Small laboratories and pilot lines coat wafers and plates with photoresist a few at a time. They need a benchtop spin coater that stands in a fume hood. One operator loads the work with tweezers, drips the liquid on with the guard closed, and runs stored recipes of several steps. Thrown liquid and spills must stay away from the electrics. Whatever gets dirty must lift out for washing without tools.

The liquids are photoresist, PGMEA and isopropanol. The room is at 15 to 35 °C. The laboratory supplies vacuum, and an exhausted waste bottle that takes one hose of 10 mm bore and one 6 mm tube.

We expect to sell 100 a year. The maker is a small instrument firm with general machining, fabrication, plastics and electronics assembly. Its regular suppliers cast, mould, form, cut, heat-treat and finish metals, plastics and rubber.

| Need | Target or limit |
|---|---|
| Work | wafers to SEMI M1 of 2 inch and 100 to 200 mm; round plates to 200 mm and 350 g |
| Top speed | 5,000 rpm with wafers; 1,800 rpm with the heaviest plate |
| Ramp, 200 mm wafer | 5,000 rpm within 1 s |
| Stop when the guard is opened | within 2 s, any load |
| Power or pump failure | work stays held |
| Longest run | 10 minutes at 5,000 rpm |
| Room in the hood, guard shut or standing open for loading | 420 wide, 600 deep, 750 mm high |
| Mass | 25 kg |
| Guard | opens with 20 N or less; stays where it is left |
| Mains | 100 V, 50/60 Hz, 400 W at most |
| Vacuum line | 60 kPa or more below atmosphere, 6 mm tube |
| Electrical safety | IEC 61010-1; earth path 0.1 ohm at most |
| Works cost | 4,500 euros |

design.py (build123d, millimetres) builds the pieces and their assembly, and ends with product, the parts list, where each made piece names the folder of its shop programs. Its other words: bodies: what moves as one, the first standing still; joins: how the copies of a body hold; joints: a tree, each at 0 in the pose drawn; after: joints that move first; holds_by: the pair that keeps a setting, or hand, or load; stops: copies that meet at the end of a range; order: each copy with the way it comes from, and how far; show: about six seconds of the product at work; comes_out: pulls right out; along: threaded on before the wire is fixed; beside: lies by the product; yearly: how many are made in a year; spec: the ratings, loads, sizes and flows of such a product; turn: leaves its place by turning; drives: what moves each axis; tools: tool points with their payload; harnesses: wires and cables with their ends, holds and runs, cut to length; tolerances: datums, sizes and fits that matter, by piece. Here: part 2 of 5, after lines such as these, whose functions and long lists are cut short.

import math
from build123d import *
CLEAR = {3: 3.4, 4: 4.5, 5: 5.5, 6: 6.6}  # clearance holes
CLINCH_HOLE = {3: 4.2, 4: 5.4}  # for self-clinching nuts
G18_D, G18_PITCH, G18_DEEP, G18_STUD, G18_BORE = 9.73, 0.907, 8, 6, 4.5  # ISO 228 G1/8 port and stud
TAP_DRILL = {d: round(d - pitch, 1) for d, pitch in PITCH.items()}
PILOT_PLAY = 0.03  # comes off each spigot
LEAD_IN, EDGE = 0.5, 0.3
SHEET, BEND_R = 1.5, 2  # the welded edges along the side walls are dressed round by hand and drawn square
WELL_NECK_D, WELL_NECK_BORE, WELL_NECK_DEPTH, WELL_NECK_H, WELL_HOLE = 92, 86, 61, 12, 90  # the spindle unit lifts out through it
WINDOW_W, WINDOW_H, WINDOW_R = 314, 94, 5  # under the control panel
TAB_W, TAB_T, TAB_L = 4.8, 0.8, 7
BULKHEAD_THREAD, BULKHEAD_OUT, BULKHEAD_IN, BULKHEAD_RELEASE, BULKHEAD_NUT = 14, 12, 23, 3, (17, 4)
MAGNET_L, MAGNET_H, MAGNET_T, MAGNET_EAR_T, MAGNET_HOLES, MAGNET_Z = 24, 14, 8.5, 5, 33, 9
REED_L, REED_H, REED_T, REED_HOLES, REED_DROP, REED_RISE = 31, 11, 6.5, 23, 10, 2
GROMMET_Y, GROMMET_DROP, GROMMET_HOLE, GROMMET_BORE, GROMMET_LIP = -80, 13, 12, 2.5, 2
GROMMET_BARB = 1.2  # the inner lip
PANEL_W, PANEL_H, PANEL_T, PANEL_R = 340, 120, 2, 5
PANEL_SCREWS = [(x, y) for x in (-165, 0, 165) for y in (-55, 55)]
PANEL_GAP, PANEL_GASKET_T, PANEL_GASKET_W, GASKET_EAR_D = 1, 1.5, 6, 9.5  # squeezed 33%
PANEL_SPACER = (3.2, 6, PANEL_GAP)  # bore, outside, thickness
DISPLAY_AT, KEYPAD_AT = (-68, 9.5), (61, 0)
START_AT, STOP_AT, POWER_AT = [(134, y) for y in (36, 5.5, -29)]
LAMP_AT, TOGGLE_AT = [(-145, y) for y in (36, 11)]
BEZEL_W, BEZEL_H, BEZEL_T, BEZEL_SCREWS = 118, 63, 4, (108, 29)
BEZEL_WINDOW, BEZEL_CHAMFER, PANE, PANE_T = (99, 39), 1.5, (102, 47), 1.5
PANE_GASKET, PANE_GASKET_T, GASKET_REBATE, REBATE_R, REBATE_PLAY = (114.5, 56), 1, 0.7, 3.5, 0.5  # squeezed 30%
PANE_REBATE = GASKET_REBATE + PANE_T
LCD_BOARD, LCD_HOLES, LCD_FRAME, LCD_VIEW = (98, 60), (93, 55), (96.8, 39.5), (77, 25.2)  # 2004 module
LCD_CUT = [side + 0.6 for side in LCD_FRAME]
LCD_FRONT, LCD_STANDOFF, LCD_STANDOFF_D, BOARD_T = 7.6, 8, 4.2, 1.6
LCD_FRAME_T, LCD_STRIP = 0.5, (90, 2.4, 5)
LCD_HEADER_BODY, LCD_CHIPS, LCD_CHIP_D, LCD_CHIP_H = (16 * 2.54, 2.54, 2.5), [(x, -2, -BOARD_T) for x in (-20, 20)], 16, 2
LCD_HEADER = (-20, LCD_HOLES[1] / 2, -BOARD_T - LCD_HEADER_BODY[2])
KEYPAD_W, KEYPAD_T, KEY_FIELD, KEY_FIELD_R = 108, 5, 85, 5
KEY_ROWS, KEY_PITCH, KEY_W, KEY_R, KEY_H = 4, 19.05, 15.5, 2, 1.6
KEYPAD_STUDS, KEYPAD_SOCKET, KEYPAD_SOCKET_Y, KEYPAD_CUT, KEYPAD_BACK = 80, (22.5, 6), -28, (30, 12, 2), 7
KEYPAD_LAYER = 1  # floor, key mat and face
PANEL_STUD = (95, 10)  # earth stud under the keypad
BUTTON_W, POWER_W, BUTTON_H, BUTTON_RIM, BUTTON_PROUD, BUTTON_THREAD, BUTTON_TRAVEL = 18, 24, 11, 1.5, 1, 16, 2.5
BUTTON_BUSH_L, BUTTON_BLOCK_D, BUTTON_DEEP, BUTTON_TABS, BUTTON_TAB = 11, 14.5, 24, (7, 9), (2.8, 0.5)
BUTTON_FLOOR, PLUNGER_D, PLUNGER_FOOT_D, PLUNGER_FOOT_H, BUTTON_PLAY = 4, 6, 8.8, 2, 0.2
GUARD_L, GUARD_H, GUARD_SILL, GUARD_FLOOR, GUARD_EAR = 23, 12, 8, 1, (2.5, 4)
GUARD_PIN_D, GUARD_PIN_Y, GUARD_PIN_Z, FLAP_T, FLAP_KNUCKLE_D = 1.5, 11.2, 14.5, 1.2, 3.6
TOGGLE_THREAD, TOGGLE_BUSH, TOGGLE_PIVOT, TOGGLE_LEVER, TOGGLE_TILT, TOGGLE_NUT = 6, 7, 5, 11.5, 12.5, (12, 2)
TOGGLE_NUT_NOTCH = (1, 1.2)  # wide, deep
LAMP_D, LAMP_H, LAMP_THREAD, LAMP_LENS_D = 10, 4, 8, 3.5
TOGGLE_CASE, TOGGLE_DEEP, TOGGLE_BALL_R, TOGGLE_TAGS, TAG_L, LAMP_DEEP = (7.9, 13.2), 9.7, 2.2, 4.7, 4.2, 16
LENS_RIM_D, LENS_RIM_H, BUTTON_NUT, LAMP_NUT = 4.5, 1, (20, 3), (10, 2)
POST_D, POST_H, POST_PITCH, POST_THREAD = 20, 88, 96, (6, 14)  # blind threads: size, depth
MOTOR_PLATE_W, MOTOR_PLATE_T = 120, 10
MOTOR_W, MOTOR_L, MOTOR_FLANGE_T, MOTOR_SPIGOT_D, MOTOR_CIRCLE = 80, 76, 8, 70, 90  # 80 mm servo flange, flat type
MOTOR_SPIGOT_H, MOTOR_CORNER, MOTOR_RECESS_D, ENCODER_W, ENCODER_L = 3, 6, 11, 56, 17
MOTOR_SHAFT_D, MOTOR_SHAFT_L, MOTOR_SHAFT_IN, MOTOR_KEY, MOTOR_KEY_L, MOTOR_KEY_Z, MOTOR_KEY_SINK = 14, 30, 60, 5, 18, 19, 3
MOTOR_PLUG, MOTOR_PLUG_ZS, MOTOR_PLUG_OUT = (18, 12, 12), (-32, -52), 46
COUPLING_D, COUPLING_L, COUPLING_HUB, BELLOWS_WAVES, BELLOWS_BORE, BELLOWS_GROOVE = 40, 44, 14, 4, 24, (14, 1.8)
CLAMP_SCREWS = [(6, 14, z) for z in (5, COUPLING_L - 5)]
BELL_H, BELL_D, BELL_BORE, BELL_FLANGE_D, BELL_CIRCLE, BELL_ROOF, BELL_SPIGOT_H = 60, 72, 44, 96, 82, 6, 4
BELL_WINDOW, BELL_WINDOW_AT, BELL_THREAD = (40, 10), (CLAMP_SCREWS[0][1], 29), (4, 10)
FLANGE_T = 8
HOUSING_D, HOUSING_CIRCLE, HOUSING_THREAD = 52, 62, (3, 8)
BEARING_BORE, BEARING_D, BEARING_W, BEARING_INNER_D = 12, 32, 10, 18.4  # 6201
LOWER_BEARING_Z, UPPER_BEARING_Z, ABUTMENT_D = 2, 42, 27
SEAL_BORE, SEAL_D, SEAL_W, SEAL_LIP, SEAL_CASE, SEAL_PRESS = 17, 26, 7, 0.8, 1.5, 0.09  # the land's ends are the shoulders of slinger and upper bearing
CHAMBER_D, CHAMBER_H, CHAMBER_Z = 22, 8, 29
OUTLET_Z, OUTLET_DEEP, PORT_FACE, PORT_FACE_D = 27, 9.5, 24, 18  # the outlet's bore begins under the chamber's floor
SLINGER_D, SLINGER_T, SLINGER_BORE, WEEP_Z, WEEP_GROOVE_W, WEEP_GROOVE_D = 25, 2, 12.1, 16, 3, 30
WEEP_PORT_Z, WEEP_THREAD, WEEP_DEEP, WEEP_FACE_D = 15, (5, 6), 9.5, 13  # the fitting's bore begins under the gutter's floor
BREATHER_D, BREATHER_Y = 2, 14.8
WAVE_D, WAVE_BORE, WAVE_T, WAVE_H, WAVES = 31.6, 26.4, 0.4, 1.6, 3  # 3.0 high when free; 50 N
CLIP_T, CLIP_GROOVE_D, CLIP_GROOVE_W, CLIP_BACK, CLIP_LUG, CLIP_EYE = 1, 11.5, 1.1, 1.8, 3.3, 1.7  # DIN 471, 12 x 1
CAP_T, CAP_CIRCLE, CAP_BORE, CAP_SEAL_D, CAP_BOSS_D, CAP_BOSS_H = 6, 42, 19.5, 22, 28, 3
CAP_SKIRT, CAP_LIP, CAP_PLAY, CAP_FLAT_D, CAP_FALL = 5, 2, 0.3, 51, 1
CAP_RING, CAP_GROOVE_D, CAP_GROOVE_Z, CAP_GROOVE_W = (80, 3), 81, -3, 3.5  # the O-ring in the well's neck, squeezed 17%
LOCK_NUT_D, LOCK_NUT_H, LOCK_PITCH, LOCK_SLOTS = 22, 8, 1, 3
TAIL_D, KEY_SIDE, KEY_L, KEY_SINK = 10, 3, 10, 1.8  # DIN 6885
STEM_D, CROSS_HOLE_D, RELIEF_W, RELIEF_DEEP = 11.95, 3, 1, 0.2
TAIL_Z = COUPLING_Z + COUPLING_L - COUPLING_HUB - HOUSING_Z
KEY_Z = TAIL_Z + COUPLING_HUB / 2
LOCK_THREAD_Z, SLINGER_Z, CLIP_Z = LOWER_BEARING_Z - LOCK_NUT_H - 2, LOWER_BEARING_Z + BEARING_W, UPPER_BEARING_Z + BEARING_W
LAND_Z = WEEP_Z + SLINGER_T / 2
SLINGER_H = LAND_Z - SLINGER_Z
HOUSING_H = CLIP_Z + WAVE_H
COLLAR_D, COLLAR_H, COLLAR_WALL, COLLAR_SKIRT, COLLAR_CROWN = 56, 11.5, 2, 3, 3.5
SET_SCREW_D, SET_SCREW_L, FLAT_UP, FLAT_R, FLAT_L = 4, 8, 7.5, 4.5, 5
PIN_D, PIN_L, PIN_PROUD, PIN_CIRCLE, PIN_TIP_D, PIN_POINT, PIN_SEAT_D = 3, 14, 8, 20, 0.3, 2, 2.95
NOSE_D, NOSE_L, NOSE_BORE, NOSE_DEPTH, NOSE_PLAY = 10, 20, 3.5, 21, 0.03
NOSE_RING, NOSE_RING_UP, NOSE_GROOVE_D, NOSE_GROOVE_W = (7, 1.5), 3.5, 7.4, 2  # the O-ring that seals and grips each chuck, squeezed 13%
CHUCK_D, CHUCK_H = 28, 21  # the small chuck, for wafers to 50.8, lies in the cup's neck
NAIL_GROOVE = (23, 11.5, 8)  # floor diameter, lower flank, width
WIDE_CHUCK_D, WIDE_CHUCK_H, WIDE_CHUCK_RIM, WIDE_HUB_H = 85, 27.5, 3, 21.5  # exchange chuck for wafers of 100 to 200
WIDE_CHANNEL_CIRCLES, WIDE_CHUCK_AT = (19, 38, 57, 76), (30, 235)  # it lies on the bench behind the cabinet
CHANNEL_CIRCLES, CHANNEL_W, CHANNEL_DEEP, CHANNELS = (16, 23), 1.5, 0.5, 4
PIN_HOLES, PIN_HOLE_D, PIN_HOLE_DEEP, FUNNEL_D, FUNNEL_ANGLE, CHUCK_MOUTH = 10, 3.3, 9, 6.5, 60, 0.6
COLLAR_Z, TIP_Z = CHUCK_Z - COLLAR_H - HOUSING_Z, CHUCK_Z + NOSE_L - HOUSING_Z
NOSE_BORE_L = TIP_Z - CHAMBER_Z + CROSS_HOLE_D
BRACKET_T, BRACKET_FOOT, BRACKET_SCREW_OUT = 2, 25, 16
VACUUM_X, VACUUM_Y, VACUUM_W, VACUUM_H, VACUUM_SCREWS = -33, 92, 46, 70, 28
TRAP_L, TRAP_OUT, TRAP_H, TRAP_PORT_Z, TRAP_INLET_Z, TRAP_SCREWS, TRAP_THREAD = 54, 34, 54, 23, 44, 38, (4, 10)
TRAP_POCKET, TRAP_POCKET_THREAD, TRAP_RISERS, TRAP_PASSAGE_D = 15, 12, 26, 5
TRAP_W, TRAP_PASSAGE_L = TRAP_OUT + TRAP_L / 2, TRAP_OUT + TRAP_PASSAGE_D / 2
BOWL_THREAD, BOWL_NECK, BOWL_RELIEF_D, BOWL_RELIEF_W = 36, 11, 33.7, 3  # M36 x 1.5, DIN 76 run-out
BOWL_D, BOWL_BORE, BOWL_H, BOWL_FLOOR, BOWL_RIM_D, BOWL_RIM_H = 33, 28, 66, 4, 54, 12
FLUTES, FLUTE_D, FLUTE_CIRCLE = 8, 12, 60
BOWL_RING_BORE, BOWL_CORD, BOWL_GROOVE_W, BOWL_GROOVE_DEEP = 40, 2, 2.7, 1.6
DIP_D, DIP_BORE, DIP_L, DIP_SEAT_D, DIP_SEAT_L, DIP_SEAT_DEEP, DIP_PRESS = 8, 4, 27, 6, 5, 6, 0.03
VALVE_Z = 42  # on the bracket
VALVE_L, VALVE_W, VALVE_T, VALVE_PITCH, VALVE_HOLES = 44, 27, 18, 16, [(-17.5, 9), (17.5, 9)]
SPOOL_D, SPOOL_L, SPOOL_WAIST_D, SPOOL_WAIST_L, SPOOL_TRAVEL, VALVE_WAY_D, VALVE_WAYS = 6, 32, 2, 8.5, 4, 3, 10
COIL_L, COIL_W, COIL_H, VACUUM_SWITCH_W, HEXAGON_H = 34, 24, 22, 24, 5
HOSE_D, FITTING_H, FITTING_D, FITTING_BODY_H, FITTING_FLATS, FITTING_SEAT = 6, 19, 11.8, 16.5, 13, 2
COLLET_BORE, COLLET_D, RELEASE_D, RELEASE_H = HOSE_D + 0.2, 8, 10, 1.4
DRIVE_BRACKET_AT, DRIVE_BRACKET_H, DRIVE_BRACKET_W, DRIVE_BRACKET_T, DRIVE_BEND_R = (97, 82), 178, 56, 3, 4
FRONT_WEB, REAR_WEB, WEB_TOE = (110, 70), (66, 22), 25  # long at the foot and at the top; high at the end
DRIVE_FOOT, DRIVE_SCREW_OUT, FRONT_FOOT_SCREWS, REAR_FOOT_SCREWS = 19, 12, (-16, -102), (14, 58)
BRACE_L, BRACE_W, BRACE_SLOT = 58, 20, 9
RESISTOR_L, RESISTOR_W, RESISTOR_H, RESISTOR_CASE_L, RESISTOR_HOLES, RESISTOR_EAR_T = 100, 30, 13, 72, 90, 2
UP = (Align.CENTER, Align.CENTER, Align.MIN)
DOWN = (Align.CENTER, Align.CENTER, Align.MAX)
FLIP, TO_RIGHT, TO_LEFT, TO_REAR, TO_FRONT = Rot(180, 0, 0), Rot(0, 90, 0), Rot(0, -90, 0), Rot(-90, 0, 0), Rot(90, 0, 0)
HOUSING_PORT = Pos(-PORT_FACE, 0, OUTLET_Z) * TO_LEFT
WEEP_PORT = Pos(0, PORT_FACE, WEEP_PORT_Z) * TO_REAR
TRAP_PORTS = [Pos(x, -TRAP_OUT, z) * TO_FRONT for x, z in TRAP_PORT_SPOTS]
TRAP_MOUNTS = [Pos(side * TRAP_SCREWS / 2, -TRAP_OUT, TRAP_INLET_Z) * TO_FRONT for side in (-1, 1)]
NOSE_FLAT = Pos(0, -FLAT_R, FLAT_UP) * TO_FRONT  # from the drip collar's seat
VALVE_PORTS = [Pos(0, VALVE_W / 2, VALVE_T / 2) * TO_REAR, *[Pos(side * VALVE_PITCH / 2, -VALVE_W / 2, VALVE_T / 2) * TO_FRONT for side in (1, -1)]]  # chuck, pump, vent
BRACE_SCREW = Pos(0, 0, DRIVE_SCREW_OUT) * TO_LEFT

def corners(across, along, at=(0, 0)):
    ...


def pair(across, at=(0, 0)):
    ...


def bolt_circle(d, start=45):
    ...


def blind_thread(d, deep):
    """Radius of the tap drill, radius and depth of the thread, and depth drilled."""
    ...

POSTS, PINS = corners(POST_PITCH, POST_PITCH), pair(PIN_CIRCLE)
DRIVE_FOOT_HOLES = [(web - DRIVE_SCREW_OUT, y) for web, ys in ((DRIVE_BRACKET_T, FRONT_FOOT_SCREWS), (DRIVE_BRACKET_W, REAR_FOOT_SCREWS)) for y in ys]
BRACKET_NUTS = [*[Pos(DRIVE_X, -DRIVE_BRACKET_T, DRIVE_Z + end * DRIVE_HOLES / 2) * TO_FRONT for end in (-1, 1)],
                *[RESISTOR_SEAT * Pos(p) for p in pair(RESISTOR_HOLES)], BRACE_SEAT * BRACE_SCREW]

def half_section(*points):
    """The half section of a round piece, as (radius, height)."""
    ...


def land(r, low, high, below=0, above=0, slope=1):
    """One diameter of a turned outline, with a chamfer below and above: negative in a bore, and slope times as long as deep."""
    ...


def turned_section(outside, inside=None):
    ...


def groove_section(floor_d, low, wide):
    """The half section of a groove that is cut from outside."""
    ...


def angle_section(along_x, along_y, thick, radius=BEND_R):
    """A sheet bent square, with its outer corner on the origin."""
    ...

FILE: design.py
def make_lid_magnet():
    with BuildPart() as magnet:
        Box(MAGNET_L, MAGNET_H, MAGNET_T, align=UP)
        with BuildSketch():
            RectangleRounded(MAGNET_HOLES + 7, 9, 2.5)
        extrude(amount=MAGNET_EAR_T)
        with Locations(pair(MAGNET_HOLES)):
            Hole(CLEAR[3] / 2)
    return magnet.part


def make_lid_switch():
    with BuildPart() as switch:
        with Locations((0, REED_RISE)):
            Box(REED_L, REED_H, REED_T, align=UP)
        with Locations(pair(REED_HOLES)):
            Hole(CLEAR[3] / 2)
    return switch.part


def make_grommet(hole=GROMMET_HOLE, bore=GROMMET_BORE):
    with BuildPart() as grommet:
        Cylinder(hole / 2 + GROMMET_LIP, GROMMET_LIP, align=UP)
        with Locations((0, 0, -SHEET)):
            Cylinder(hole / 2 + GROMMET_BARB, GROMMET_LIP, align=DOWN)
        fillet(grommet.edges().filter_by(GeomType.CIRCLE), 0.8)
        Cylinder(hole / 2, SHEET, align=DOWN)
        Hole(bore / 2)
    return grommet.part


# ---------------------------------------------------------------- control panel


def make_control_panel():
    with BuildPart() as panel:
        with BuildSketch():
            RectangleRounded(PANEL_W, PANEL_H, PANEL_R)
            with Locations(DISPLAY_AT):
                Rectangle(*LCD_CUT, mode=Mode.SUBTRACT)
            with Locations((KEYPAD_AT[0], KEYPAD_AT[1] + KEYPAD_SOCKET_Y)):
                RectangleRounded(*KEYPAD_CUT, mode=Mode.SUBTRACT)
        extrude(amount=PANEL_T)
        with Locations(*PANEL_SCREWS, *corners(KEYPAD_STUDS, KEYPAD_STUDS, KEYPAD_AT), *corners(*BEZEL_SCREWS, DISPLAY_AT)):
            Hole(CLEAR[3] / 2)
        with Locations(corners(*LCD_HOLES, DISPLAY_AT)):
            Hole(LCD_STANDOFF_D / 2)
        with Locations(PANEL_STUD):
            Hole(4 / 2)
        with Locations(START_AT, STOP_AT, POWER_AT):
            Hole(BUTTON_THREAD / 2 + 0.1)
        with Locations(TOGGLE_AT):
            Hole(TOGGLE_THREAD / 2 + 0.1)
        with Locations(LAMP_AT):
            Hole(LAMP_THREAD / 2 + 0.1)
    return panel.part


def make_panel_gasket():
    """Soft closed-cell EPDM, self-adhesive. It keeps a spill on the deck from the electrics; its ears ring the screws and hold their spacers."""
    with BuildPart() as gasket:
        with BuildSketch():
            Rectangle(WINDOW_W + 2 * PANEL_GASKET_W, WINDOW_H + 2 * PANEL_GASKET_W)
            RectangleRounded(WINDOW_W, WINDOW_H, WINDOW_R, mode=Mode.SUBTRACT)
            with Locations(PANEL_SCREWS):
                Circle(GASKET_EAR_D / 2)
                Circle(PANEL_SPACER[1] / 2, mode=Mode.SUBTRACT)
        extrude(amount=PANEL_GASKET_T)
    return gasket.part


def make_display_bezel():
    with BuildPart() as bezel:
        with BuildSketch():
            Rectangle(BEZEL_W, BEZEL_H)
            RectangleRounded(*BEZEL_WINDOW, 4, mode=Mode.SUBTRACT)
        extrude(amount=BEZEL_T)
        chamfer(bezel.faces().sort_by(Axis.Z)[-1].inner_wires()[0].edges(), BEZEL_CHAMFER)
        for size, deep in ((PANE_GASKET, GASKET_REBATE), (PANE, PANE_REBATE)):
            with BuildSketch():
                RectangleRounded(*[side + REBATE_PLAY for side in size], REBATE_R)
            extrude(amount=deep, mode=Mode.SUBTRACT)
        with Locations(corners(*BEZEL_SCREWS)):
            Hole(CLEAR[3] / 2)
    return bezel.part


def make_display_pane():
    with BuildPart() as pane:
        with BuildSketch():
            RectangleRounded(*PANE, REBATE_R)
        extrude(amount=PANE_T)
    return pane.part


def make_display_gasket():
    """Soft closed-cell EPDM. It seals pane and bezel on the panel, and rings the bezel's screws."""
    with BuildPart() as gasket:
        with BuildSketch():
            RectangleRounded(*PANE_GASKET, REBATE_R)
            RectangleRounded(*LCD_CUT, 0.5, mode=Mode.SUBTRACT)
        extrude(amount=PANE_GASKET_T)
        with Locations(corners(*BEZEL_SCREWS)):
            Hole(3 / 2)
    return gasket.part


def make_display_board():
    with BuildPart() as board:
        Box(*LCD_BOARD, BOARD_T, align=DOWN)
        with Locations(corners(*LCD_HOLES)):
            Hole(3 / 2)
        with Locations(LCD_HEADER):
            Box(*LCD_HEADER_BODY, align=UP)
        with Locations(LCD_CHIPS):
            Cylinder(LCD_CHIP_D / 2, LCD_CHIP_H, align=DOWN)
    return board.part


def make_display_frame():
    with BuildPart() as frame:
        Box(*LCD_FRAME, LCD_FRONT, align=UP)
        Box(*[side - 2 * LCD_FRAME_T for side in LCD_FRAME], LCD_FRONT - LCD_FRAME_T, align=UP, mode=Mode.SUBTRACT)
        Box(*LCD_VIEW, LCD_FRONT, align=UP, mode=Mode.SUBTRACT)
    return frame.part


def make_display_screen():
    """The frame presses the glass on two rubber contact strips; the light guide lies between them."""
    with BuildPart() as screen:
        with Locations((0, 0, LCD_STRIP[2])):
            Box(*[side - 3 * LCD_FRAME_T for side in LCD_FRAME], LCD_FRONT - LCD_FRAME_T - LCD_STRIP[2], align=UP)
            Box(LCD_STRIP[0], LCD_FRAME[1] - 4 * LCD_STRIP[1], LCD_STRIP[2] - 1, align=DOWN)
    return screen.part


def make_display_strip():
    with BuildPart() as strip:
        Box(*LCD_STRIP, align=UP)
    return strip.part


def make_keypad_frame():
    with BuildPart() as frame:
        Box(KEYPAD_W, KEYPAD_W, KEYPAD_T, align=UP)
        with BuildSketch(Plane.XY.offset(KEYPAD_LAYER)):
            RectangleRounded(KEY_FIELD, KEY_FIELD, KEY_FIELD_R)
        extrude(amount=KEYPAD_T, mode=Mode.SUBTRACT)
        chamfer(frame.faces().sort_by(Axis.Z)[-1].inner_wires()[0].edges(), 1.8)
        chamfer(frame.faces().sort_by(Axis.Z)[-1].outer_wire().edges(), 0.8)
        with Locations(corners(KEYPAD_STUDS, KEYPAD_STUDS)):
            Cylinder(3 / 2, KEYPAD_BACK, align=DOWN)
        with Locations((0, KEYPAD_SOCKET_Y)):
            Box(*KEYPAD_SOCKET, KEYPAD_BACK, align=DOWN)  # socket for the four rows and four columns
    return frame.part


def make_keypad_keys():
    with BuildPart() as keys:
        with BuildSketch(Plane.XY.offset(KEYPAD_LAYER)):
            RectangleRounded(KEY_FIELD, KEY_FIELD, KEY_FIELD_R)
        extrude(amount=KEYPAD_LAYER)
        with BuildSketch(Plane.XY.offset(2 * KEYPAD_LAYER)), GridLocations(KEY_PITCH, KEY_PITCH, KEY_ROWS, KEY_ROWS):
            RectangleRounded(KEY_W, KEY_W, KEY_R)
        extrude(amount=KEY_H)
    return keys.part


def make_keypad_face():
    with BuildPart() as face:
        with BuildSketch(Plane.XY.offset(2 * KEYPAD_LAYER)):
            RectangleRounded(KEY_FIELD, KEY_FIELD, KEY_FIELD_R)
            with GridLocations(KEY_PITCH, KEY_PITCH, KEY_ROWS, KEY_ROWS):
                RectangleRounded(KEY_W + 0.3, KEY_W + 0.3, KEY_R, mode=Mode.SUBTRACT)
        extrude(amount=KEYPAD_LAYER)
    return face.part


def make_button_body(width=BUTTON_W):
    """The bezel's back lies on z = 0."""
    with BuildPart() as body:
        with BuildSketch():
            RectangleRounded(width, BUTTON_W, 0.8)
        extrude(amount=BUTTON_H)
        Cylinder(BUTTON_THREAD / 2, BUTTON_BUSH_L, align=DOWN)
        Cylinder(BUTTON_BLOCK_D / 2, BUTTON_DEEP, align=DOWN)  # contact block
        with Locations((0, 0, -BUTTON_DEEP)), Locations(corners(*BUTTON_TABS)):
            Box(*BUTTON_TAB, TAB_L, align=DOWN)
        with Locations((0, 0, BUTTON_FLOOR)):
            Box(*[side - 2 * BUTTON_RIM + BUTTON_PLAY for side in (width, BUTTON_W)], BUTTON_H, align=UP, mode=Mode.SUBTRACT)
            Hole((PLUNGER_D + BUTTON_PLAY) / 2, BUTTON_FLOOR)
        Hole((PLUNGER_FOOT_D + BUTTON_PLAY) / 2, PLUNGER_FOOT_H + BUTTON_TRAVEL)
    return body.part


def make_button_cap(width=BUTTON_W):
    stem = BUTTON_FLOOR + BUTTON_TRAVEL
    with BuildPart() as cap:
        with Locations((0, 0, stem)):
            Box(width - 2 * BUTTON_RIM, BUTTON_W - 2 * BUTTON_RIM, BUTTON_H + BUTTON_PROUD - stem, align=UP)
        fillet(cap.edges().group_by(Axis.Z)[-1], 0.5)
        Cylinder(PLUNGER_D / 2, stem, align=UP)
        Cylinder(PLUNGER_FOOT_D / 2, PLUNGER_FOOT_H, align=DOWN)
    return cap.part


def make_guard_base():
    """A channel that is clamped under the button's bezel: a wall with two ears above it, a sill below."""
    with BuildPart() as guard:
        Box(POWER_W, GUARD_L, GUARD_SILL, align=UP)
        Box(POWER_W, GUARD_L / 2, GUARD_H, align=(Align.CENTER, Align.MIN, Align.MIN))
        with Locations(pair(POWER_W - GUARD_EAR[0], (0, GUARD_PIN_Y))):
            Box(*GUARD_EAR, GUARD_PIN_Z + GUARD_EAR[1] / 2, align=UP)
        fillet(guard.edges().filter_by(Axis.X).group_by(Axis.Z)[-1], 1.5)
        with Locations((0, 0, GUARD_FLOOR)):
            Box(POWER_W, BUTTON_W + 2 * BUTTON_PLAY, GUARD_H, align=UP, mode=Mode.SUBTRACT)
        Hole((BUTTON_THREAD + BUTTON_PLAY) / 2)
        with Locations(Pos(0, GUARD_PIN_Y, GUARD_PIN_Z) * TO_RIGHT):
            Hole(GUARD_PIN_D / 2 + 0.05)
    return guard.part


def make_guard_flap():
    """Its pin runs along x through the origin."""
    reach, between_ears = GUARD_PIN_Y + GUARD_L / 2, POWER_W - 2 * GUARD_EAR[0] - BUTTON_PLAY
    with BuildPart() as flap:
        with Locations(TO_RIGHT):
            Cylinder(GUARD_PIN_D / 2, POWER_W)
            Cylinder(FLAP_KNUCKLE_D / 2, between_ears)
        with Locations((0, -reach)):
            Box(between_ears, reach, FLAP_T, align=(Align.CENTER, Align.MIN, Align.MIN))
            Box(POWER_W, reach - FLAP_KNUCKLE_D, FLAP_T, align=(Align.CENTER, Align.MIN, Align.MIN))
            Box(POWER_W, FLAP_T, GUARD_PIN_Z - GUARD_SILL, align=(Align.CENTER, Align.MIN, Align.MAX))  # lip that rests on the sill
    return flap.part


def make_toggle_body():
    """The case's top lies on z = 0, behind the panel; the lever swings along y."""
    with BuildPart() as body:
        Box(*TOGGLE_CASE, TOGGLE_DEEP, align=DOWN)
        Cylinder(TOGGLE_THREAD / 2, TOGGLE_BUSH, align=UP)
        with Locations((0, 0, TOGGLE_PIVOT - TOGGLE_BALL_R)):
            Cylinder(TOGGLE_BALL_R, TOGGLE_BUSH, align=UP, mode=Mode.SUBTRACT)
        with Locations((0, 0, -TOGGLE_DEEP)), GridLocations(0, TOGGLE_TAGS, 1, 3):
            Box(2, 0.8, TAG_L, align=DOWN)
    return body.part


def make_toggle_lever():
    with BuildPart() as lever:
        Sphere(TOGGLE_BALL_R - 0.04)
        Cone(1, 1.45, TOGGLE_LEVER, align=UP)
        with Locations((0, 0, TOGGLE_LEVER)):
            Sphere(1.5)
    return lever.part


def make_toggle_nut():
    with BuildPart() as nut:
        add(make_ring(TOGGLE_THREAD, *TOGGLE_NUT))
        chamfer(nut.faces().sort_by(Axis.Z)[-1].outer_wire().edges(), LEAD_IN)
        with GridLocations(0, TOGGLE_NUT[0], 1, 2):
            Box(TOGGLE_NUT_NOTCH[0], 2 * TOGGLE_NUT_NOTCH[1], TOGGLE_NUT[1], align=UP, mode=Mode.SUBTRACT)  # for the key
    return nut.part


def make_lamp_body():
    with BuildPart() as body:
        Cone(LAMP_D / 2, LAMP_LENS_D / 2 + 1, LAMP_H, align=UP)
        Cylinder(LAMP_THREAD / 2, LAMP_DEEP, align=DOWN)
        Cylinder(LAMP_LENS_D / 2, LAMP_H, align=UP, mode=Mode.SUBTRACT)
        Cylinder(LENS_RIM_D / 2, LENS_RIM_H, align=DOWN, mode=Mode.SUBTRACT)
    return body.part


def make_lamp_lens():
    with BuildPart() as lens:
        Cylinder(LAMP_LENS_D / 2, LAMP_H + 1, align=UP)
        fillet(lens.edges().group_by(Axis.Z)[-1], 1)
        Cylinder(LENS_RIM_D / 2, LENS_RIM_H, align=DOWN)
    return lens.part


# ---------------------------------------------------------------- spindle unit

# Outlines of the turned pieces, as (radius, height), from the bottom up
MOTOR_PILOT, BEARING_PILOT, NOSE_R = (MOTOR_SPIGOT_D - PILOT_PLAY) / 2, (BEARING_D - PILOT_PLAY) / 2, (NOSE_D - NOSE_PLAY) / 2
BELL_TOP, CAP_TOP, HOUSING_PILOT = BELL_H + LOWER_BEARING_Z, CAP_T + CAP_BOSS_H, (HOUSING_D - PILOT_PLAY) / 2
CHAMBER_FLOOR, CHAMBER_ROOF = CHAMBER_Z - CHAMBER_H / 2, CHAMBER_Z + CHAMBER_H / 2
LOWER_SHOULDER, UPPER_SHOULDER = SLINGER_Z + 0.15, UPPER_BEARING_Z - 0.4  # the upper bearing floats
WEEP_FLOOR, WEEP_ROOF = WEEP_Z - WEEP_GROOVE_W / 2, WEEP_Z + WEEP_GROOVE_W / 2

POST_OUTSIDE = land(POST_D / 2, 0, POST_H, LEAD_IN, LEAD_IN)
BELL_OUTSIDE = [*land(MOTOR_PILOT, -BELL_SPIGOT_H, 0, LEAD_IN), *land(BELL_FLANGE_D / 2, 0, FLANGE_T, EDGE, EDGE), *land(BELL_D / 2, FLANGE_T, BELL_H, 0, EDGE),
                *land(BEARING_PILOT, BELL_H, BELL_TOP, 0, EDGE)]
BELL_INSIDE = [*land(BELL_BORE / 2, -BELL_SPIGOT_H, BELL_H - BELL_ROOF, -EDGE), *land(ABUTMENT_D / 2, BELL_H - BELL_ROOF, BELL_TOP)]
HOUSING_OUTSIDE = [*land(BELL_D / 2, 0, FLANGE_T, EDGE, EDGE), *land(HOUSING_PILOT, FLANGE_T, HOUSING_H, 0, LEAD_IN)]
HOUSING_INSIDE = [*land(BEARING_D / 2, 0, LOWER_SHOULDER, -LEAD_IN), *land(ABUTMENT_D / 2, LOWER_SHOULDER, WEEP_ROOF),
                  *land(SEAL_D / 2, WEEP_ROOF, CHAMBER_FLOOR, -EDGE, slope=3),
                  *land(CHAMBER_D / 2, CHAMBER_FLOOR, CHAMBER_ROOF), *land(SEAL_D / 2, CHAMBER_ROOF, UPPER_SHOULDER, 0, -EDGE, slope=3),
                  *land(BEARING_D / 2, UPPER_SHOULDER, HOUSING_H, 0, -LEAD_IN)]
CAP_OUTSIDE = [*land((WELL_NECK_BORE - CAP_PLAY) / 2, -CAP_SKIRT, CAP_T - CAP_LIP, LEAD_IN), *land(WELL_NECK_D / 2, CAP_T - CAP_LIP, CAP_T - CAP_FALL, EDGE, EDGE),
               (CAP_FLAT_D / 2, CAP_T), *land(CAP_BOSS_D / 2, CAP_T, CAP_TOP, 0, EDGE)]
CAP_INSIDE = [*land(HOUSING_D / 2, -CAP_SKIRT, 0, -LEAD_IN), *land(CAP_BORE / 2, 0, CAP_TOP - SEAL_W), *land(CAP_SEAL_D / 2, CAP_TOP - SEAL_W, CAP_TOP, 0, -EDGE, slope=3)]
SLINGER_OUTSIDE = [*land(SEAL_BORE / 2, 0, SLINGER_H - SLINGER_T), *land(SLINGER_D / 2, SLINGER_H - SLINGER_T, SLINGER_H)]
SLINGER_INSIDE = land(SLINGER_BORE / 2, 0, SLINGER_H)
PIN_OUTSIDE = [*land(PIN_D / 2, 0, PIN_L - PIN_POINT, EDGE), (PIN_TIP_D / 2, PIN_L)]
SPINDLE_OUTSIDE = [*land(TAIL_D / 2, TAIL_Z, LOCK_THREAD_Z, LEAD_IN), *land(BEARING_BORE / 2, LOCK_THREAD_Z, LAND_Z, 0.8),
                   *land(SEAL_BORE / 2, LAND_Z, UPPER_BEARING_Z, EDGE, slope=4), *land(BEARING_BORE / 2, UPPER_BEARING_Z, CLIP_Z),
                   *land(STEM_D / 2, CLIP_Z + CLIP_GROOVE_W, COLLAR_Z), *land(NOSE_R, COLLAR_Z, TIP_Z, 0, 0.4, slope=2.5)]
SPINDLE_GROOVES = {"thread run-out": (BEARING_BORE - 1.6 * LOCK_PITCH, LOWER_BEARING_Z - 1.5, 2 * LOCK_PITCH),
                   "lower relief": (BEARING_BORE - 2 * RELIEF_DEEP, LAND_Z - RELIEF_W, RELIEF_W),
                   "upper relief": (BEARING_BORE - 2 * RELIEF_DEEP, UPPER_BEARING_Z, RELIEF_W),
                   "circlip groove": (CLIP_GROOVE_D, CLIP_Z, CLIP_GROOVE_W),
                   "nose relief": (NOSE_D - 2 * RELIEF_DEEP, COLLAR_Z, RELIEF_W),
                   "O-ring groove": (NOSE_GROOVE_D, TIP_Z - NOSE_L + NOSE_RING_UP - NOSE_GROOVE_W / 2, NOSE_GROOVE_W)}  # floor diameter, lower flank, width
COLLAR_OUTSIDE = [*land(COLLAR_D / 2, -COLLAR_SKIRT, COLLAR_WALL, EDGE), *land(CHUCK_D / 2, COLLAR_CROWN, COLLAR_H, 0, EDGE)]
COLLAR_INSIDE = [*land(COLLAR_D / 2 - COLLAR_WALL, -COLLAR_SKIRT, 0, -EDGE), *land(NOSE_D / 2, 0, COLLAR_H, -0.2)]
CHUCK_OUTSIDE = land(CHUCK_D / 2, 0, CHUCK_H, EDGE)

CHUCK_INSIDE = land(NOSE_D / 2, 0, CHUCK_H, -CHUCK_MOUTH, slope=2.5)
WIDE_CHUCK_OUTSIDE = [*land(CHUCK_D / 2, 0, WIDE_HUB_H, EDGE), *land(WIDE_CHUCK_D / 2, WIDE_CHUCK_H - WIDE_CHUCK_RIM, WIDE_CHUCK_H)]
WIDE_CHUCK_INSIDE = [*land(NOSE_D / 2, 0, WIDE_HUB_H, -CHUCK_MOUTH, slope=2.5), *land(NOSE_BORE / 2, WIDE_HUB_H, WIDE_CHUCK_H)]


def make_post():
    with BuildPart() as post:
        revolve(turned_section(POST_OUTSIDE), Axis.Z)
        with Locations(Pos(0, 0, POST_H), FLIP):
            CounterBoreHole(*blind_thread(*POST_THREAD))
    return post.part


def make_motor_plate():
    """One bore centres the motor from below and the coupling housing from above."""
    with BuildPart() as plate:
        with BuildSketch():
            RectangleRounded(MOTOR_PLATE_W, MOTOR_PLATE_W, 8)
            Circle(MOTOR_SPIGOT_D / 2, mode=Mode.SUBTRACT)
        extrude(amount=MOTOR_PLATE_T)
        chamfer(plate.edges().filter_by(Plane.XY), LEAD_IN)
        with Locations(POSTS):
            Hole(CLEAR[6] / 2)
        with Locations(*bolt_circle(MOTOR_CIRCLE), *bolt_circle(BELL_CIRCLE, 0)):
            Hole(5 / 2)
    return plate.part


def make_coupling_housing():
    """The upper spigot centres the spindle housing and holds the lower bearing's outer ring."""
    with BuildPart() as housing:
        revolve(turned_section(BELL_OUTSIDE, BELL_INSIDE), Axis.Z)
        with BuildSketch(Plane.YZ), Locations(BELL_WINDOW_AT):
            SlotOverall(*BELL_WINDOW, rotation=90)  # for the key to the coupling's clamp screws
        extrude(amount=BELL_D, mode=Mode.SUBTRACT)
        with Locations(bolt_circle(BELL_CIRCLE, 0)):
            Hole(CLEAR[5] / 2)
        with Locations((0, 0, BELL_H)), Locations(bolt_circle(HOUSING_CIRCLE)):
            CounterBoreHole(*blind_thread(*BELL_THREAD))
    return housing.part


def make_spindle_housing():
    """Two seals shut the ring chamber, between the bearings, that feeds the hollow spindle. It drains through its outlet to the trap.
    What passes a worn seal gathers in the gutter, and leaves the cabinet by the weep port's hose."""
    with BuildPart() as housing:
        revolve(turned_section(HOUSING_OUTSIDE, HOUSING_INSIDE), Axis.Z)
        with Locations(HOUSING_PORT):
            Cylinder(PORT_FACE_D / 2, HOUSING_D / 2, align=UP, mode=Mode.SUBTRACT)
            CounterBoreHole(TAP_DRILL[G18_D] / 2, G18_D / 2, G18_DEEP, OUTLET_DEEP)
            Hole(G18_BORE / 2, PORT_FACE)
        with Locations((0, 0, WEEP_Z)):
            Cylinder(WEEP_GROOVE_D / 2, WEEP_GROOVE_W, mode=Mode.SUBTRACT)  # gutter round the slinger
        with Locations(WEEP_PORT):
            Cylinder(WEEP_FACE_D / 2, HOUSING_D / 2, align=UP, mode=Mode.SUBTRACT)
            CounterBoreHole(*blind_thread(*WEEP_THREAD)[:3], WEEP_DEEP)
        with Locations((0, BREATHER_Y, UPPER_SHOULDER)):
            Hole(BREATHER_D / 2, UPPER_SHOULDER - WEEP_Z)  # vents and drains the upper bearing's room
        with Locations(bolt_circle(HOUSING_CIRCLE)):
            Hole(CLEAR[4] / 2)
        with Locations((0, 0, HOUSING_H)), Locations(bolt_circle(CAP_CIRCLE)):
            CounterBoreHole(*blind_thread(*HOUSING_THREAD))
    return housing.part


def make_bearing_cap():
    """It presses the wave washer on the upper bearing. Its rim plugs the well's neck, centres the cabinet and steadies the spindle.
    Its boss holds a lip seal over the bearing, its screws are sealed, and its top falls toward the well."""
    with BuildPart() as cap:
        revolve(turned_section(CAP_OUTSIDE, CAP_INSIDE), Axis.Z)
        revolve(groove_section(CAP_GROOVE_D, CAP_GROOVE_Z, CAP_GROOVE_W), Axis.Z, mode=Mode.SUBTRACT)
        with Locations(bolt_circle(CAP_CIRCLE)):
            Hole(CLEAR[3] / 2)
    return cap.part


def make_slinger():
    """It throws what passes a worn seal clear of the lower bearing. The lock nut clamps it between that bearing and the spindle's land."""
    with BuildPart() as slinger:
        revolve(turned_section(SLINGER_OUTSIDE, SLINGER_INSIDE), Axis.Z)
    return slinger.part


def make_spindle():
    """Heights as in the spindle housing. Bearing seats, seal land, stem and nose are hardened and ground."""
    with BuildPart() as spindle:
        revolve(turned_section(SPINDLE_OUTSIDE), Axis.Z)
        with BuildSketch(Plane.XZ):
            for d, z, wide in SPINDLE_GROOVES.values():
                with Locations((d / 2, z)):
                    Rectangle(SEAL_BORE, wide, align=Align.MIN)
        revolve(axis=Axis.Z, mode=Mode.SUBTRACT)
        with Locations((0, 0, TIP_Z)):
            Hole(NOSE_BORE / 2, NOSE_BORE_L)
        with Locations(Pos(0, 0, CHAMBER_Z) * TO_FRONT):
            Hole(CROSS_HOLE_D / 2)  # to the ring chamber
        with Locations(Pos(0, 0, COLLAR_Z) * NOSE_FLAT):
            Box(NOSE_D, FLAT_L, NOSE_D, align=UP, mode=Mode.SUBTRACT)
        with BuildSketch(Plane.XZ.offset(TAIL_D / 2 - KEY_SINK)), Locations((0, KEY_Z)):
            SlotOverall(KEY_L, KEY_SIDE, rotation=90)
        extrude(amount=KEY_SIDE, mode=Mode.SUBTRACT)
    return spindle.part


def make_drip_collar():
    """It seats and drives the chuck. Its skirt roofs the bearing cap's seal and screws, and throws what comes down the cup's neck into the well."""
    with BuildPart() as collar:
        revolve(turned_section(COLLAR_OUTSIDE, COLLAR_INSIDE), Axis.Z)
        with Locations(NOSE_FLAT * Pos(0, 0, CHUCK_D / 2)):
            Hole(SET_SCREW_D / 2, CHUCK_D / 2)
        with Locations((0, 0, COLLAR_H)), Locations(PINS):
            Hole(PIN_SEAT_D / 2, PIN_L - PIN_PROUD)  # blind, so that a chuck cannot push the pins down
    return collar.part


def make_drive_pin():
    """Its foot is knurled; its point finds the chuck before the O-ring grips."""
    with BuildPart() as pin:
        revolve(turned_section(PIN_OUTSIDE), Axis.Z)
    return pin.part


def vacuum_chuck(outside, inside, circles):
    """Ring channels and spokes spread the vacuum under the wafer. The funnels of the pin holes run into each other, so that it seats at any angle."""
    with BuildPart() as chuck:
        revolve(turned_section(outside, inside), Axis.Z)
        with BuildSketch(Plane.XY.offset(outside[-1][1])):
            for d in reversed(circles):
                Circle((d + CHANNEL_W) / 2)
                Circle((d - CHANNEL_W) / 2, mode=Mode.SUBTRACT)
            with PolarLocations(circles[-1] / 4, CHANNELS):
                Rectangle(circles[-1] / 2, CHANNEL_W)
        extrude(amount=-CHANNEL_DEEP, mode=Mode.SUBTRACT)
        with Locations(FLIP), PolarLocations(PIN_CIRCLE / 2, PIN_HOLES):
            CounterSinkHole(PIN_HOLE_D / 2, FUNNEL_D / 2, PIN_HOLE_DEEP, FUNNEL_ANGLE)
    return chuck.part


def make_chuck():
    """Its lands carry the wafer right up to the nose. Finger nails lift it by the rim, which stands over the cup's neck."""
    with BuildPart() as chuck:
        add(vacuum_chuck(CHUCK_OUTSIDE, CHUCK_INSIDE, CHANNEL_CIRCLES))
        revolve(groove_section(*NAIL_GROOVE), Axis.Z, mode=Mode.SUBTRACT)
    return chuck.part


def make_wide_chuck():
    """Its plate roofs the cup's neck and stays 4.8 inside the flat of a 100 mm wafer (SEMI M1).
    At the vacuum switch's 55 kPa it holds with 260 N: that carries 1.3 N m dry and 0.67 wet, against 0.45 in the hardest ramp or stop."""
    return vacuum_chuck(WIDE_CHUCK_OUTSIDE, WIDE_CHUCK_INSIDE, WIDE_CHANNEL_CIRCLES)


def make_motor_case():
    """The flange's face lies on z = 0; the plugs face -y."""
    with BuildPart() as case:
        Box(MOTOR_W, MOTOR_W, MOTOR_L - ENCODER_L, align=DOWN)
        chamfer(case.edges().filter_by(Axis.Z), MOTOR_CORNER)
        Box(ENCODER_W, ENCODER_W, MOTOR_L, align=DOWN)
        with Locations((0, 0, -MOTOR_FLANGE_T)), Locations(bolt_circle(MOTOR_CIRCLE)):
            Cylinder(MOTOR_RECESS_D / 2, MOTOR_L, align=DOWN, mode=Mode.SUBTRACT)
            Hole(CLEAR[5] / 2)
        Cylinder(MOTOR_SPIGOT_D / 2, MOTOR_SPIGOT_H, align=UP)
        with Locations([(0, -MOTOR_PLUG_OUT, z) for z in MOTOR_PLUG_ZS]):
            Box(*MOTOR_PLUG, align=(Align.CENTER, Align.MIN, Align.CENTER))
        with Locations((0, 0, MOTOR_SPIGOT_H)):
            Hole(MOTOR_SHAFT_D / 2 + 0.1, MOTOR_SHAFT_IN + 7)
    return case.part


def make_motor_shaft():
    with BuildPart() as shaft:
        with Locations((0, 0, MOTOR_SHAFT_L)):
            Cylinder(MOTOR_SHAFT_D / 2, MOTOR_SHAFT_L + MOTOR_SHAFT_IN, align=DOWN)
        chamfer(shaft.edges().group_by(Axis.Z)[-1], LEAD_IN)
        with Locations((0, MOTOR_KEY_SINK - (MOTOR_SHAFT_D + MOTOR_KEY) / 2, MOTOR_KEY_Z)):
            Box(MOTOR_KEY, MOTOR_KEY, MOTOR_KEY_L)
    return shaft.part


def make_coupling():
    wave = (COUPLING_L - 2 * COUPLING_HUB) / BELLOWS_WAVES
    with BuildPart() as coupling:
        Cylinder(COUPLING_D / 2, COUPLING_L, align=UP)
        with BuildSketch(Plane.XZ), Locations([(COUPLING_D / 2, COUPLING_HUB + k * wave) for k in range(BELLOWS_WAVES + 1)]):
            SlotOverall(*BELLOWS_GROOVE)
        revolve(axis=Axis.Z, mode=Mode.SUBTRACT)
        with Locations((0, 0, COUPLING_L / 2)):
            Cylinder(BELLOWS_BORE / 2, COUPLING_L - 2 * COUPLING_HUB, mode=Mode.SUBTRACT)
        for z, bore, key in ((0, MOTOR_SHAFT_D, MOTOR_KEY), (COUPLING_L - COUPLING_HUB, TAIL_D, KEY_SIDE)):
            with BuildSketch(Plane.XY.offset(z)):
                Circle(bore / 2)
                Rectangle(key, (bore + key) / 2, align=(Align.CENTER, Align.MAX))
            extrude(amount=COUPLING_HUB, mode=Mode.SUBTRACT)
        with Locations((0, 0, COUPLING_HUB / 2), (0, 0, COUPLING_L - COUPLING_HUB / 2)):
            Box(1, COUPLING_D, COUPLING_HUB, align=(Align.CENTER, Align.MIN, Align.CENTER), mode=Mode.SUBTRACT)  # slit
        with Locations([Pos(p) * TO_RIGHT for p in CLAMP_SCREWS]):
            Cylinder(3.7, COUPLING_D, align=UP, mode=Mode.SUBTRACT)
            Hole(CLEAR[4] / 2, CLAMP_SCREWS[0][0])
            Hole(4 / 2)
    return coupling.part


def make_spindle_key():
    with BuildPart() as key:
        with BuildSketch():
            SlotOverall(KEY_L, KEY_SIDE, rotation=90)
        extrude(amount=KEY_SIDE)
    return key.part


def make_bearing_outer_ring():
    with BuildPart() as ring:
        Cylinder(BEARING_D / 2, BEARING_W, align=UP)
        Hole(BEARING_INNER_D / 2 + 0.02)
        with Locations(Pos(0, 0, BEARING_W), FLIP):
            Hole(ABUTMENT_D / 2, 0.3)  # the shields lie back
    return ring.part


def make_shaft_seal(shaft_d=SEAL_BORE, seat_d=SEAL_D):
    """Its flat, closed side lies on z = 0 and faces the liquid."""
    lip, rim = shaft_d / 2, (seat_d + SEAL_PRESS) / 2
    with BuildPart() as seal:
        revolve(half_section((lip + SEAL_LIP, 0), (rim - 0.4, 0), (rim, 0.7), (rim, SEAL_W), (rim - SEAL_CASE, SEAL_W), (rim - SEAL_CASE, SEAL_CASE),
                             (lip + SEAL_LIP, SEAL_CASE), (lip + SEAL_LIP, SEAL_W / 2), (lip, SEAL_W / 2), (lip, SEAL_CASE)), Axis.Z)
    return seal.part


def make_wave_washer():
    wave = (WAVE_H - WAVE_T) / 2
    turns = [math.radians(10 * i) for i in range(36)]
    rims = [Edge.make_spline([(d / 2 * math.cos(a), d / 2 * math.sin(a), wave + wave * math.cos(WAVES * a)) for a in turns], periodic=True) for d in (WAVE_BORE, WAVE_D)]
    with BuildPart() as washer:
        extrude(Face.make_surface_from_curves(*rims), WAVE_T, dir=(0, 0, 1))
    return washer.part


def make_circlip():
    floor, eye_x = CLIP_GROOVE_D / 2, CLIP_LUG / 2 + CLIP_EYE
    with BuildPart() as clip:
        with BuildSketch():
            with Locations((0, 0.2 * CLIP_BACK)):
                Circle(floor + 0.8 * CLIP_BACK)
            with Locations(pair(2 * eye_x, (0, -0.6 * floor))):
                Rectangle(2 * CLIP_EYE, floor + CLIP_LUG, align=(Align.CENTER, Align.MAX))
            Circle(floor + CLIP_LUG, mode=Mode.INTERSECT)
            Circle(floor, mode=Mode.SUBTRACT)
            Rectangle(CLIP_LUG, 2 * floor, align=(Align.CENTER, Align.MAX), mode=Mode.SUBTRACT)
            with Locations(pair(2 * eye_x, (0, -math.sqrt((floor + CLIP_LUG - CLIP_EYE) ** 2 - eye_x ** 2)))):
                Circle(CLIP_EYE / 2, mode=Mode.SUBTRACT)
        extrude(amount=CLIP_T)
    return clip.part


def make_lock_nut():
    with BuildPart() as nut:
        Cylinder(LOCK_NUT_D / 2, LOCK_NUT_H, align=UP)
        chamfer(nut.edges().group_by(Axis.Z)[0], 2.5)
        Hole(BEARING_BORE / 2)
        with PolarLocations(LOCK_NUT_D / 2, LOCK_SLOTS, 180 / LOCK_SLOTS):
            Box(4, 3, LOCK_NUT_H, align=UP, mode=Mode.SUBTRACT)
    return nut.part


# ---------------------------------------------------------------- vacuum

BOWL_OUTSIDE = [*land(BOWL_D / 2, -BOWL_H, -BOWL_RIM_H, 1), *land(BOWL_RIM_D / 2, -BOWL_RIM_H, 0, LEAD_IN, EDGE), *land(BOWL_THREAD / 2, 0, BOWL_NECK, 0, 1)]
BOWL_INSIDE = [(0, -BOWL_H), (0, BOWL_FLOOR - BOWL_H), *land(BOWL_BORE / 2, BOWL_FLOOR - BOWL_H, BOWL_NECK)]
DIP_OUTSIDE = [*land(DIP_D / 2, -DIP_L, 0, EDGE), *land((DIP_SEAT_D + DIP_PRESS) / 2, 0, DIP_SEAT_L, 0, 0.2, slope=3)]


def make_vacuum_bracket():
    """The valve hangs on the face y = 0; the foot points forward."""
    with BuildPart() as bracket:
        extrude(Plane((0, 0, 0), (0, -1, 0), (-1, 0, 0)) * angle_section(BRACKET_FOOT, VACUUM_H, BRACKET_T), VACUUM_W / 2, both=True)
        with Locations(pair(VACUUM_SCREWS, (0, -BRACKET_SCREW_OUT))):
            Hole(CLEAR[4] / 2)
        with BuildSketch(Plane.XZ), Locations([(across, VALVE_Z + along) for along, across in VALVE_HOLES]):
            Circle(CLEAR[3] / 2)
        extrude(amount=BRACKET_T, mode=Mode.SUBTRACT)
    return bracket.part


def make_trap_head():
    """It hangs outside the rear wall. Air from the spindle comes down the middle; one riser leads on to the valve, the other to the vacuum switch."""
    with BuildPart() as head:
        with Locations((0, TRAP_W / 2 - TRAP_OUT)):
            Box(TRAP_L, TRAP_W, TRAP_H, align=UP)
        fillet(head.edges().filter_by(Axis.Z), 2)
        with BuildSketch():
            Circle(BOWL_RING_BORE / 2 + BOWL_GROOVE_W)
            Circle(BOWL_RING_BORE / 2, mode=Mode.SUBTRACT)
        extrude(amount=BOWL_GROOVE_DEEP, mode=Mode.SUBTRACT)
        with Locations(FLIP):
            CounterBoreHole(TAP_DRILL[BOWL_THREAD] / 2, BOWL_THREAD / 2, TRAP_POCKET_THREAD, TRAP_POCKET)
            CounterBoreHole(DIP_BORE / 2, DIP_SEAT_D / 2, TRAP_POCKET + DIP_SEAT_DEEP, TRAP_INLET_Z)
            with Locations(pair(TRAP_RISERS)):
                Hole(DIP_BORE / 2, TRAP_PORT_Z)
        with Locations(TRAP_PORTS):
            CounterBoreHole(*blind_thread(G18_D, G18_DEEP))
            Hole(TRAP_PASSAGE_D / 2, TRAP_PASSAGE_L)
        with Locations(TRAP_MOUNTS):
            CounterBoreHole(*blind_thread(*TRAP_THREAD))
    return head.part


def make_trap_bowl():
    """The fluted rim that seals on the head lies on z = 0. It holds 31 ml under the dip tube, and the level shows through its wall."""
    with BuildPart() as bowl:
        revolve(turned_section(BOWL_OUTSIDE, BOWL_INSIDE), Axis.Z)
        revolve(groove_section(BOWL_RELIEF_D, 0, BOWL_RELIEF_W), Axis.Z, mode=Mode.SUBTRACT)
        with PolarLocations(FLUTE_CIRCLE / 2, FLUTES):
            Hole(FLUTE_D / 2)
    return bowl.part


def make_dip_tube():
    """Its shoulder lies on z = 0. The spigot has a straight knurl, which keeps it in the head when wet."""
    with BuildPart() as tube:
        revolve(turned_section(DIP_OUTSIDE), Axis.Z)
        Hole(DIP_BORE / 2)
    return tube.part


def make_valve_body():
    """It lies on z = 0. The chuck's port is at +y; at -y are the pump's port (+x) and the vent (-x)."""
    with BuildPart() as body:
        Box(VALVE_L, VALVE_W, VALVE_T, align=UP)
        with Locations((VALVE_L / 2, 0, 0)):
            Box(COIL_L, COIL_W, COIL_H, align=(Align.MIN, Align.CENTER, Align.MIN))
        with Locations((0, 0, VALVE_T / 2)):
            with Locations(TO_RIGHT):
                Cylinder(SPOOL_D / 2 + 0.02, SPOOL_L + SPOOL_TRAVEL, mode=Mode.SUBTRACT)
            with Locations(TO_REAR, *[Pos(p) * TO_FRONT for p in pair(VALVE_WAYS)]):
                Cylinder(VALVE_WAY_D / 2, VALVE_W / 2, align=UP, mode=Mode.SUBTRACT)
        with Locations(VALVE_PORTS):
            Hole(G18_D / 2, G18_DEEP)
        with Locations(VALVE_HOLES):
            Hole(CLEAR[3] / 2)
    return body.part


def make_valve_spool():
    """Without power its waist joins chuck and pump, so the wafer stays held; the coil pushes it over to vent."""
    with BuildPart() as spool:
        with Locations(Pos(SPOOL_TRAVEL / 2, 0, VALVE_T / 2) * TO_RIGHT):
            Cylinder(SPOOL_D / 2, SPOOL_L)
            Cylinder(SPOOL_D / 2, SPOOL_WAIST_L, mode=Mode.SUBTRACT)
            Cylinder(SPOOL_WAIST_D / 2, SPOOL_WAIST_L)
    return spool.part


def make_fitting(thread_d=G18_D, stud=G18_STUD, bore=G18_BORE, flats=FITTING_FLATS):
    with BuildPart() as fitting:
        with BuildSketch():
            RegularPolygon(flats / 2, 6, major_radius=False)
        extrude(amount=HEXAGON_H)
        Cylinder(thread_d / 2, stud, align=DOWN)
        Cylinder(FITTING_D / 2, FITTING_BODY_H, align=UP)
        Cylinder(COLLET_D / 2, FITTING_H, align=UP)
        with Locations((0, 0, FITTING_H)):
            Cylinder(RELEASE_D / 2, RELEASE_H, align=DOWN)
            CounterBoreHole(bore / 2, COLLET_BORE / 2, FITTING_H - FITTING_SEAT)
    return fitting.part


def make_vent_filter():
    with BuildPart() as vent:
        with BuildSketch():
            RegularPolygon(12 / 2, 6, major_radius=False)
        extrude(amount=4)
        Cone(5, 3.5, 16, align=UP)
        Cylinder(G18_D / 2, G18_STUD, align=DOWN)
        with Locations(Pos(0, 0, -G18_STUD) * FLIP):
            Hole(G18_BORE / 2, 19)
    return vent.part


def make_vacuum_switch():
    with BuildPart() as switch:
        with BuildSketch():
            RegularPolygon(14 / 2, 6, major_radius=False)
        extrude(amount=HEXAGON_H)
        with Locations((0, 0, HEXAGON_H)):
            Box(VACUUM_SWITCH_W, VACUUM_SWITCH_W, VACUUM_SWITCH_W, align=UP)
        with Locations(Pos(0, VACUUM_SWITCH_W / 2, HEXAGON_H + VACUUM_SWITCH_W / 2) * TO_REAR):
            Cylinder(2.5, 2, align=UP)  # cap over the sealed setting screw
        Cylinder(G18_D / 2, G18_STUD, align=DOWN)
        with Locations(Pos(0, 0, -G18_STUD) * FLIP):
            Hole(1.5, 10)
    return switch.part


def make_bulkhead_union():
    length = BULKHEAD_OUT + BULKHEAD_IN
    with BuildPart() as union:
        with BuildSketch():
            RegularPolygon(BULKHEAD_NUT[0] / 2, 6, major_radius=False)
        extrude(amount=BULKHEAD_NUT[1])
        with Locations((0, 0, BULKHEAD_OUT - length / 2)):
            Cylinder(BULKHEAD_THREAD / 2, length - 2 * BULKHEAD_RELEASE)
            Cylinder(RELEASE_D / 2, length)
        with Locations(Pos(0, 0, BULKHEAD_OUT), Pos(0, 0, -BULKHEAD_IN) * FLIP):
            CounterBoreHole(G18_BORE / 2, COLLET_BORE / 2, FITTING_H - FITTING_SEAT)
    return union.part


# ---------------------------------------------------------------- electrics


def make_drive_bracket():
    """The drive hangs before the back plate, whose rear face lies on y = 0. One web runs forward from it and one rearward, each with a foot."""
    thick, wide, high = DRIVE_BRACKET_T, DRIVE_BRACKET_W, DRIVE_BRACKET_H
    relief = DRIVE_BEND_R + 1.5 * thick
    with BuildPart() as bracket:
        for x, root, side, (foot, top) in ((0, 0, -1, FRONT_WEB), (wide, -thick, 1, REAR_WEB)):
            near, face = root + side * relief, max(x, thick)
            extrude(Plane((x, root, relief), (0, side, 0), (0, 0, 1)) * angle_section(relief, wide / 2, thick, DRIVE_BEND_R), high - relief)
            extrude(Plane((face, near, 0), (-1, 0, 0), (0, 1, 0)) * angle_section(DRIVE_FOOT, relief, thick, DRIVE_BEND_R), side * foot - near)
            with BuildSketch(Plane.YZ.offset(face)):
                Polygon((near, relief), (side * foot, relief), (side * foot, WEB_TOE), (side * top, high), (near, high), align=None)
            extrude(amount=thick, dir=(-1, 0, 0))
        with Locations(DRIVE_FOOT_HOLES):
            Hole(CLEAR[4] / 2)
        with Locations(BRACKET_NUTS):
            Hole(CLINCH_HOLE[4] / 2, thick)
    return bracket.part


def make_drive_brace():
    """It ties the drive's bracket to the motor plate at the height of the drive's middle, which keeps its first resonance a third above top speed."""
    with BuildPart() as brace:
        extrude(Plane((0, 0, 0), (-1, 0, 0), (0, 1, 0)) * angle_section(BRACE_L, DRIVE_FOOT, DRIVE_BRACKET_T, DRIVE_BEND_R), BRACE_W / 2, both=True)
        with BuildSketch(), Locations((POST_PITCH / 2 - DRIVE_BRACKET_AT[0], 0)):
            SlotOverall(BRACE_SLOT, CLEAR[6])
        extrude(amount=DRIVE_BRACKET_T, mode=Mode.SUBTRACT)
        with Locations(BRACE_SCREW):
            Hole(CLEAR[4] / 2)
    return brace.part


def make_braking_resistor():
    """It takes the 95 J that a stop gives back at most, at 280 W at first. Its thermostat drops the contactor."""
    with BuildPart() as resistor:
        Box(RESISTOR_L, RESISTOR_W, RESISTOR_EAR_T, align=UP)
        Box(RESISTOR_CASE_L, RESISTOR_W, RESISTOR_H, align=UP)
        chamfer(resistor.edges().filter_by(Axis.X).group_by(Axis.Z)[-1], 2)
        add(make_resistor_core(), mode=Mode.SUBTRACT)
        with Locations(pair(RESISTOR_HOLES)):
            Hole(CLEAR[4] / 2)
    return resistor.part
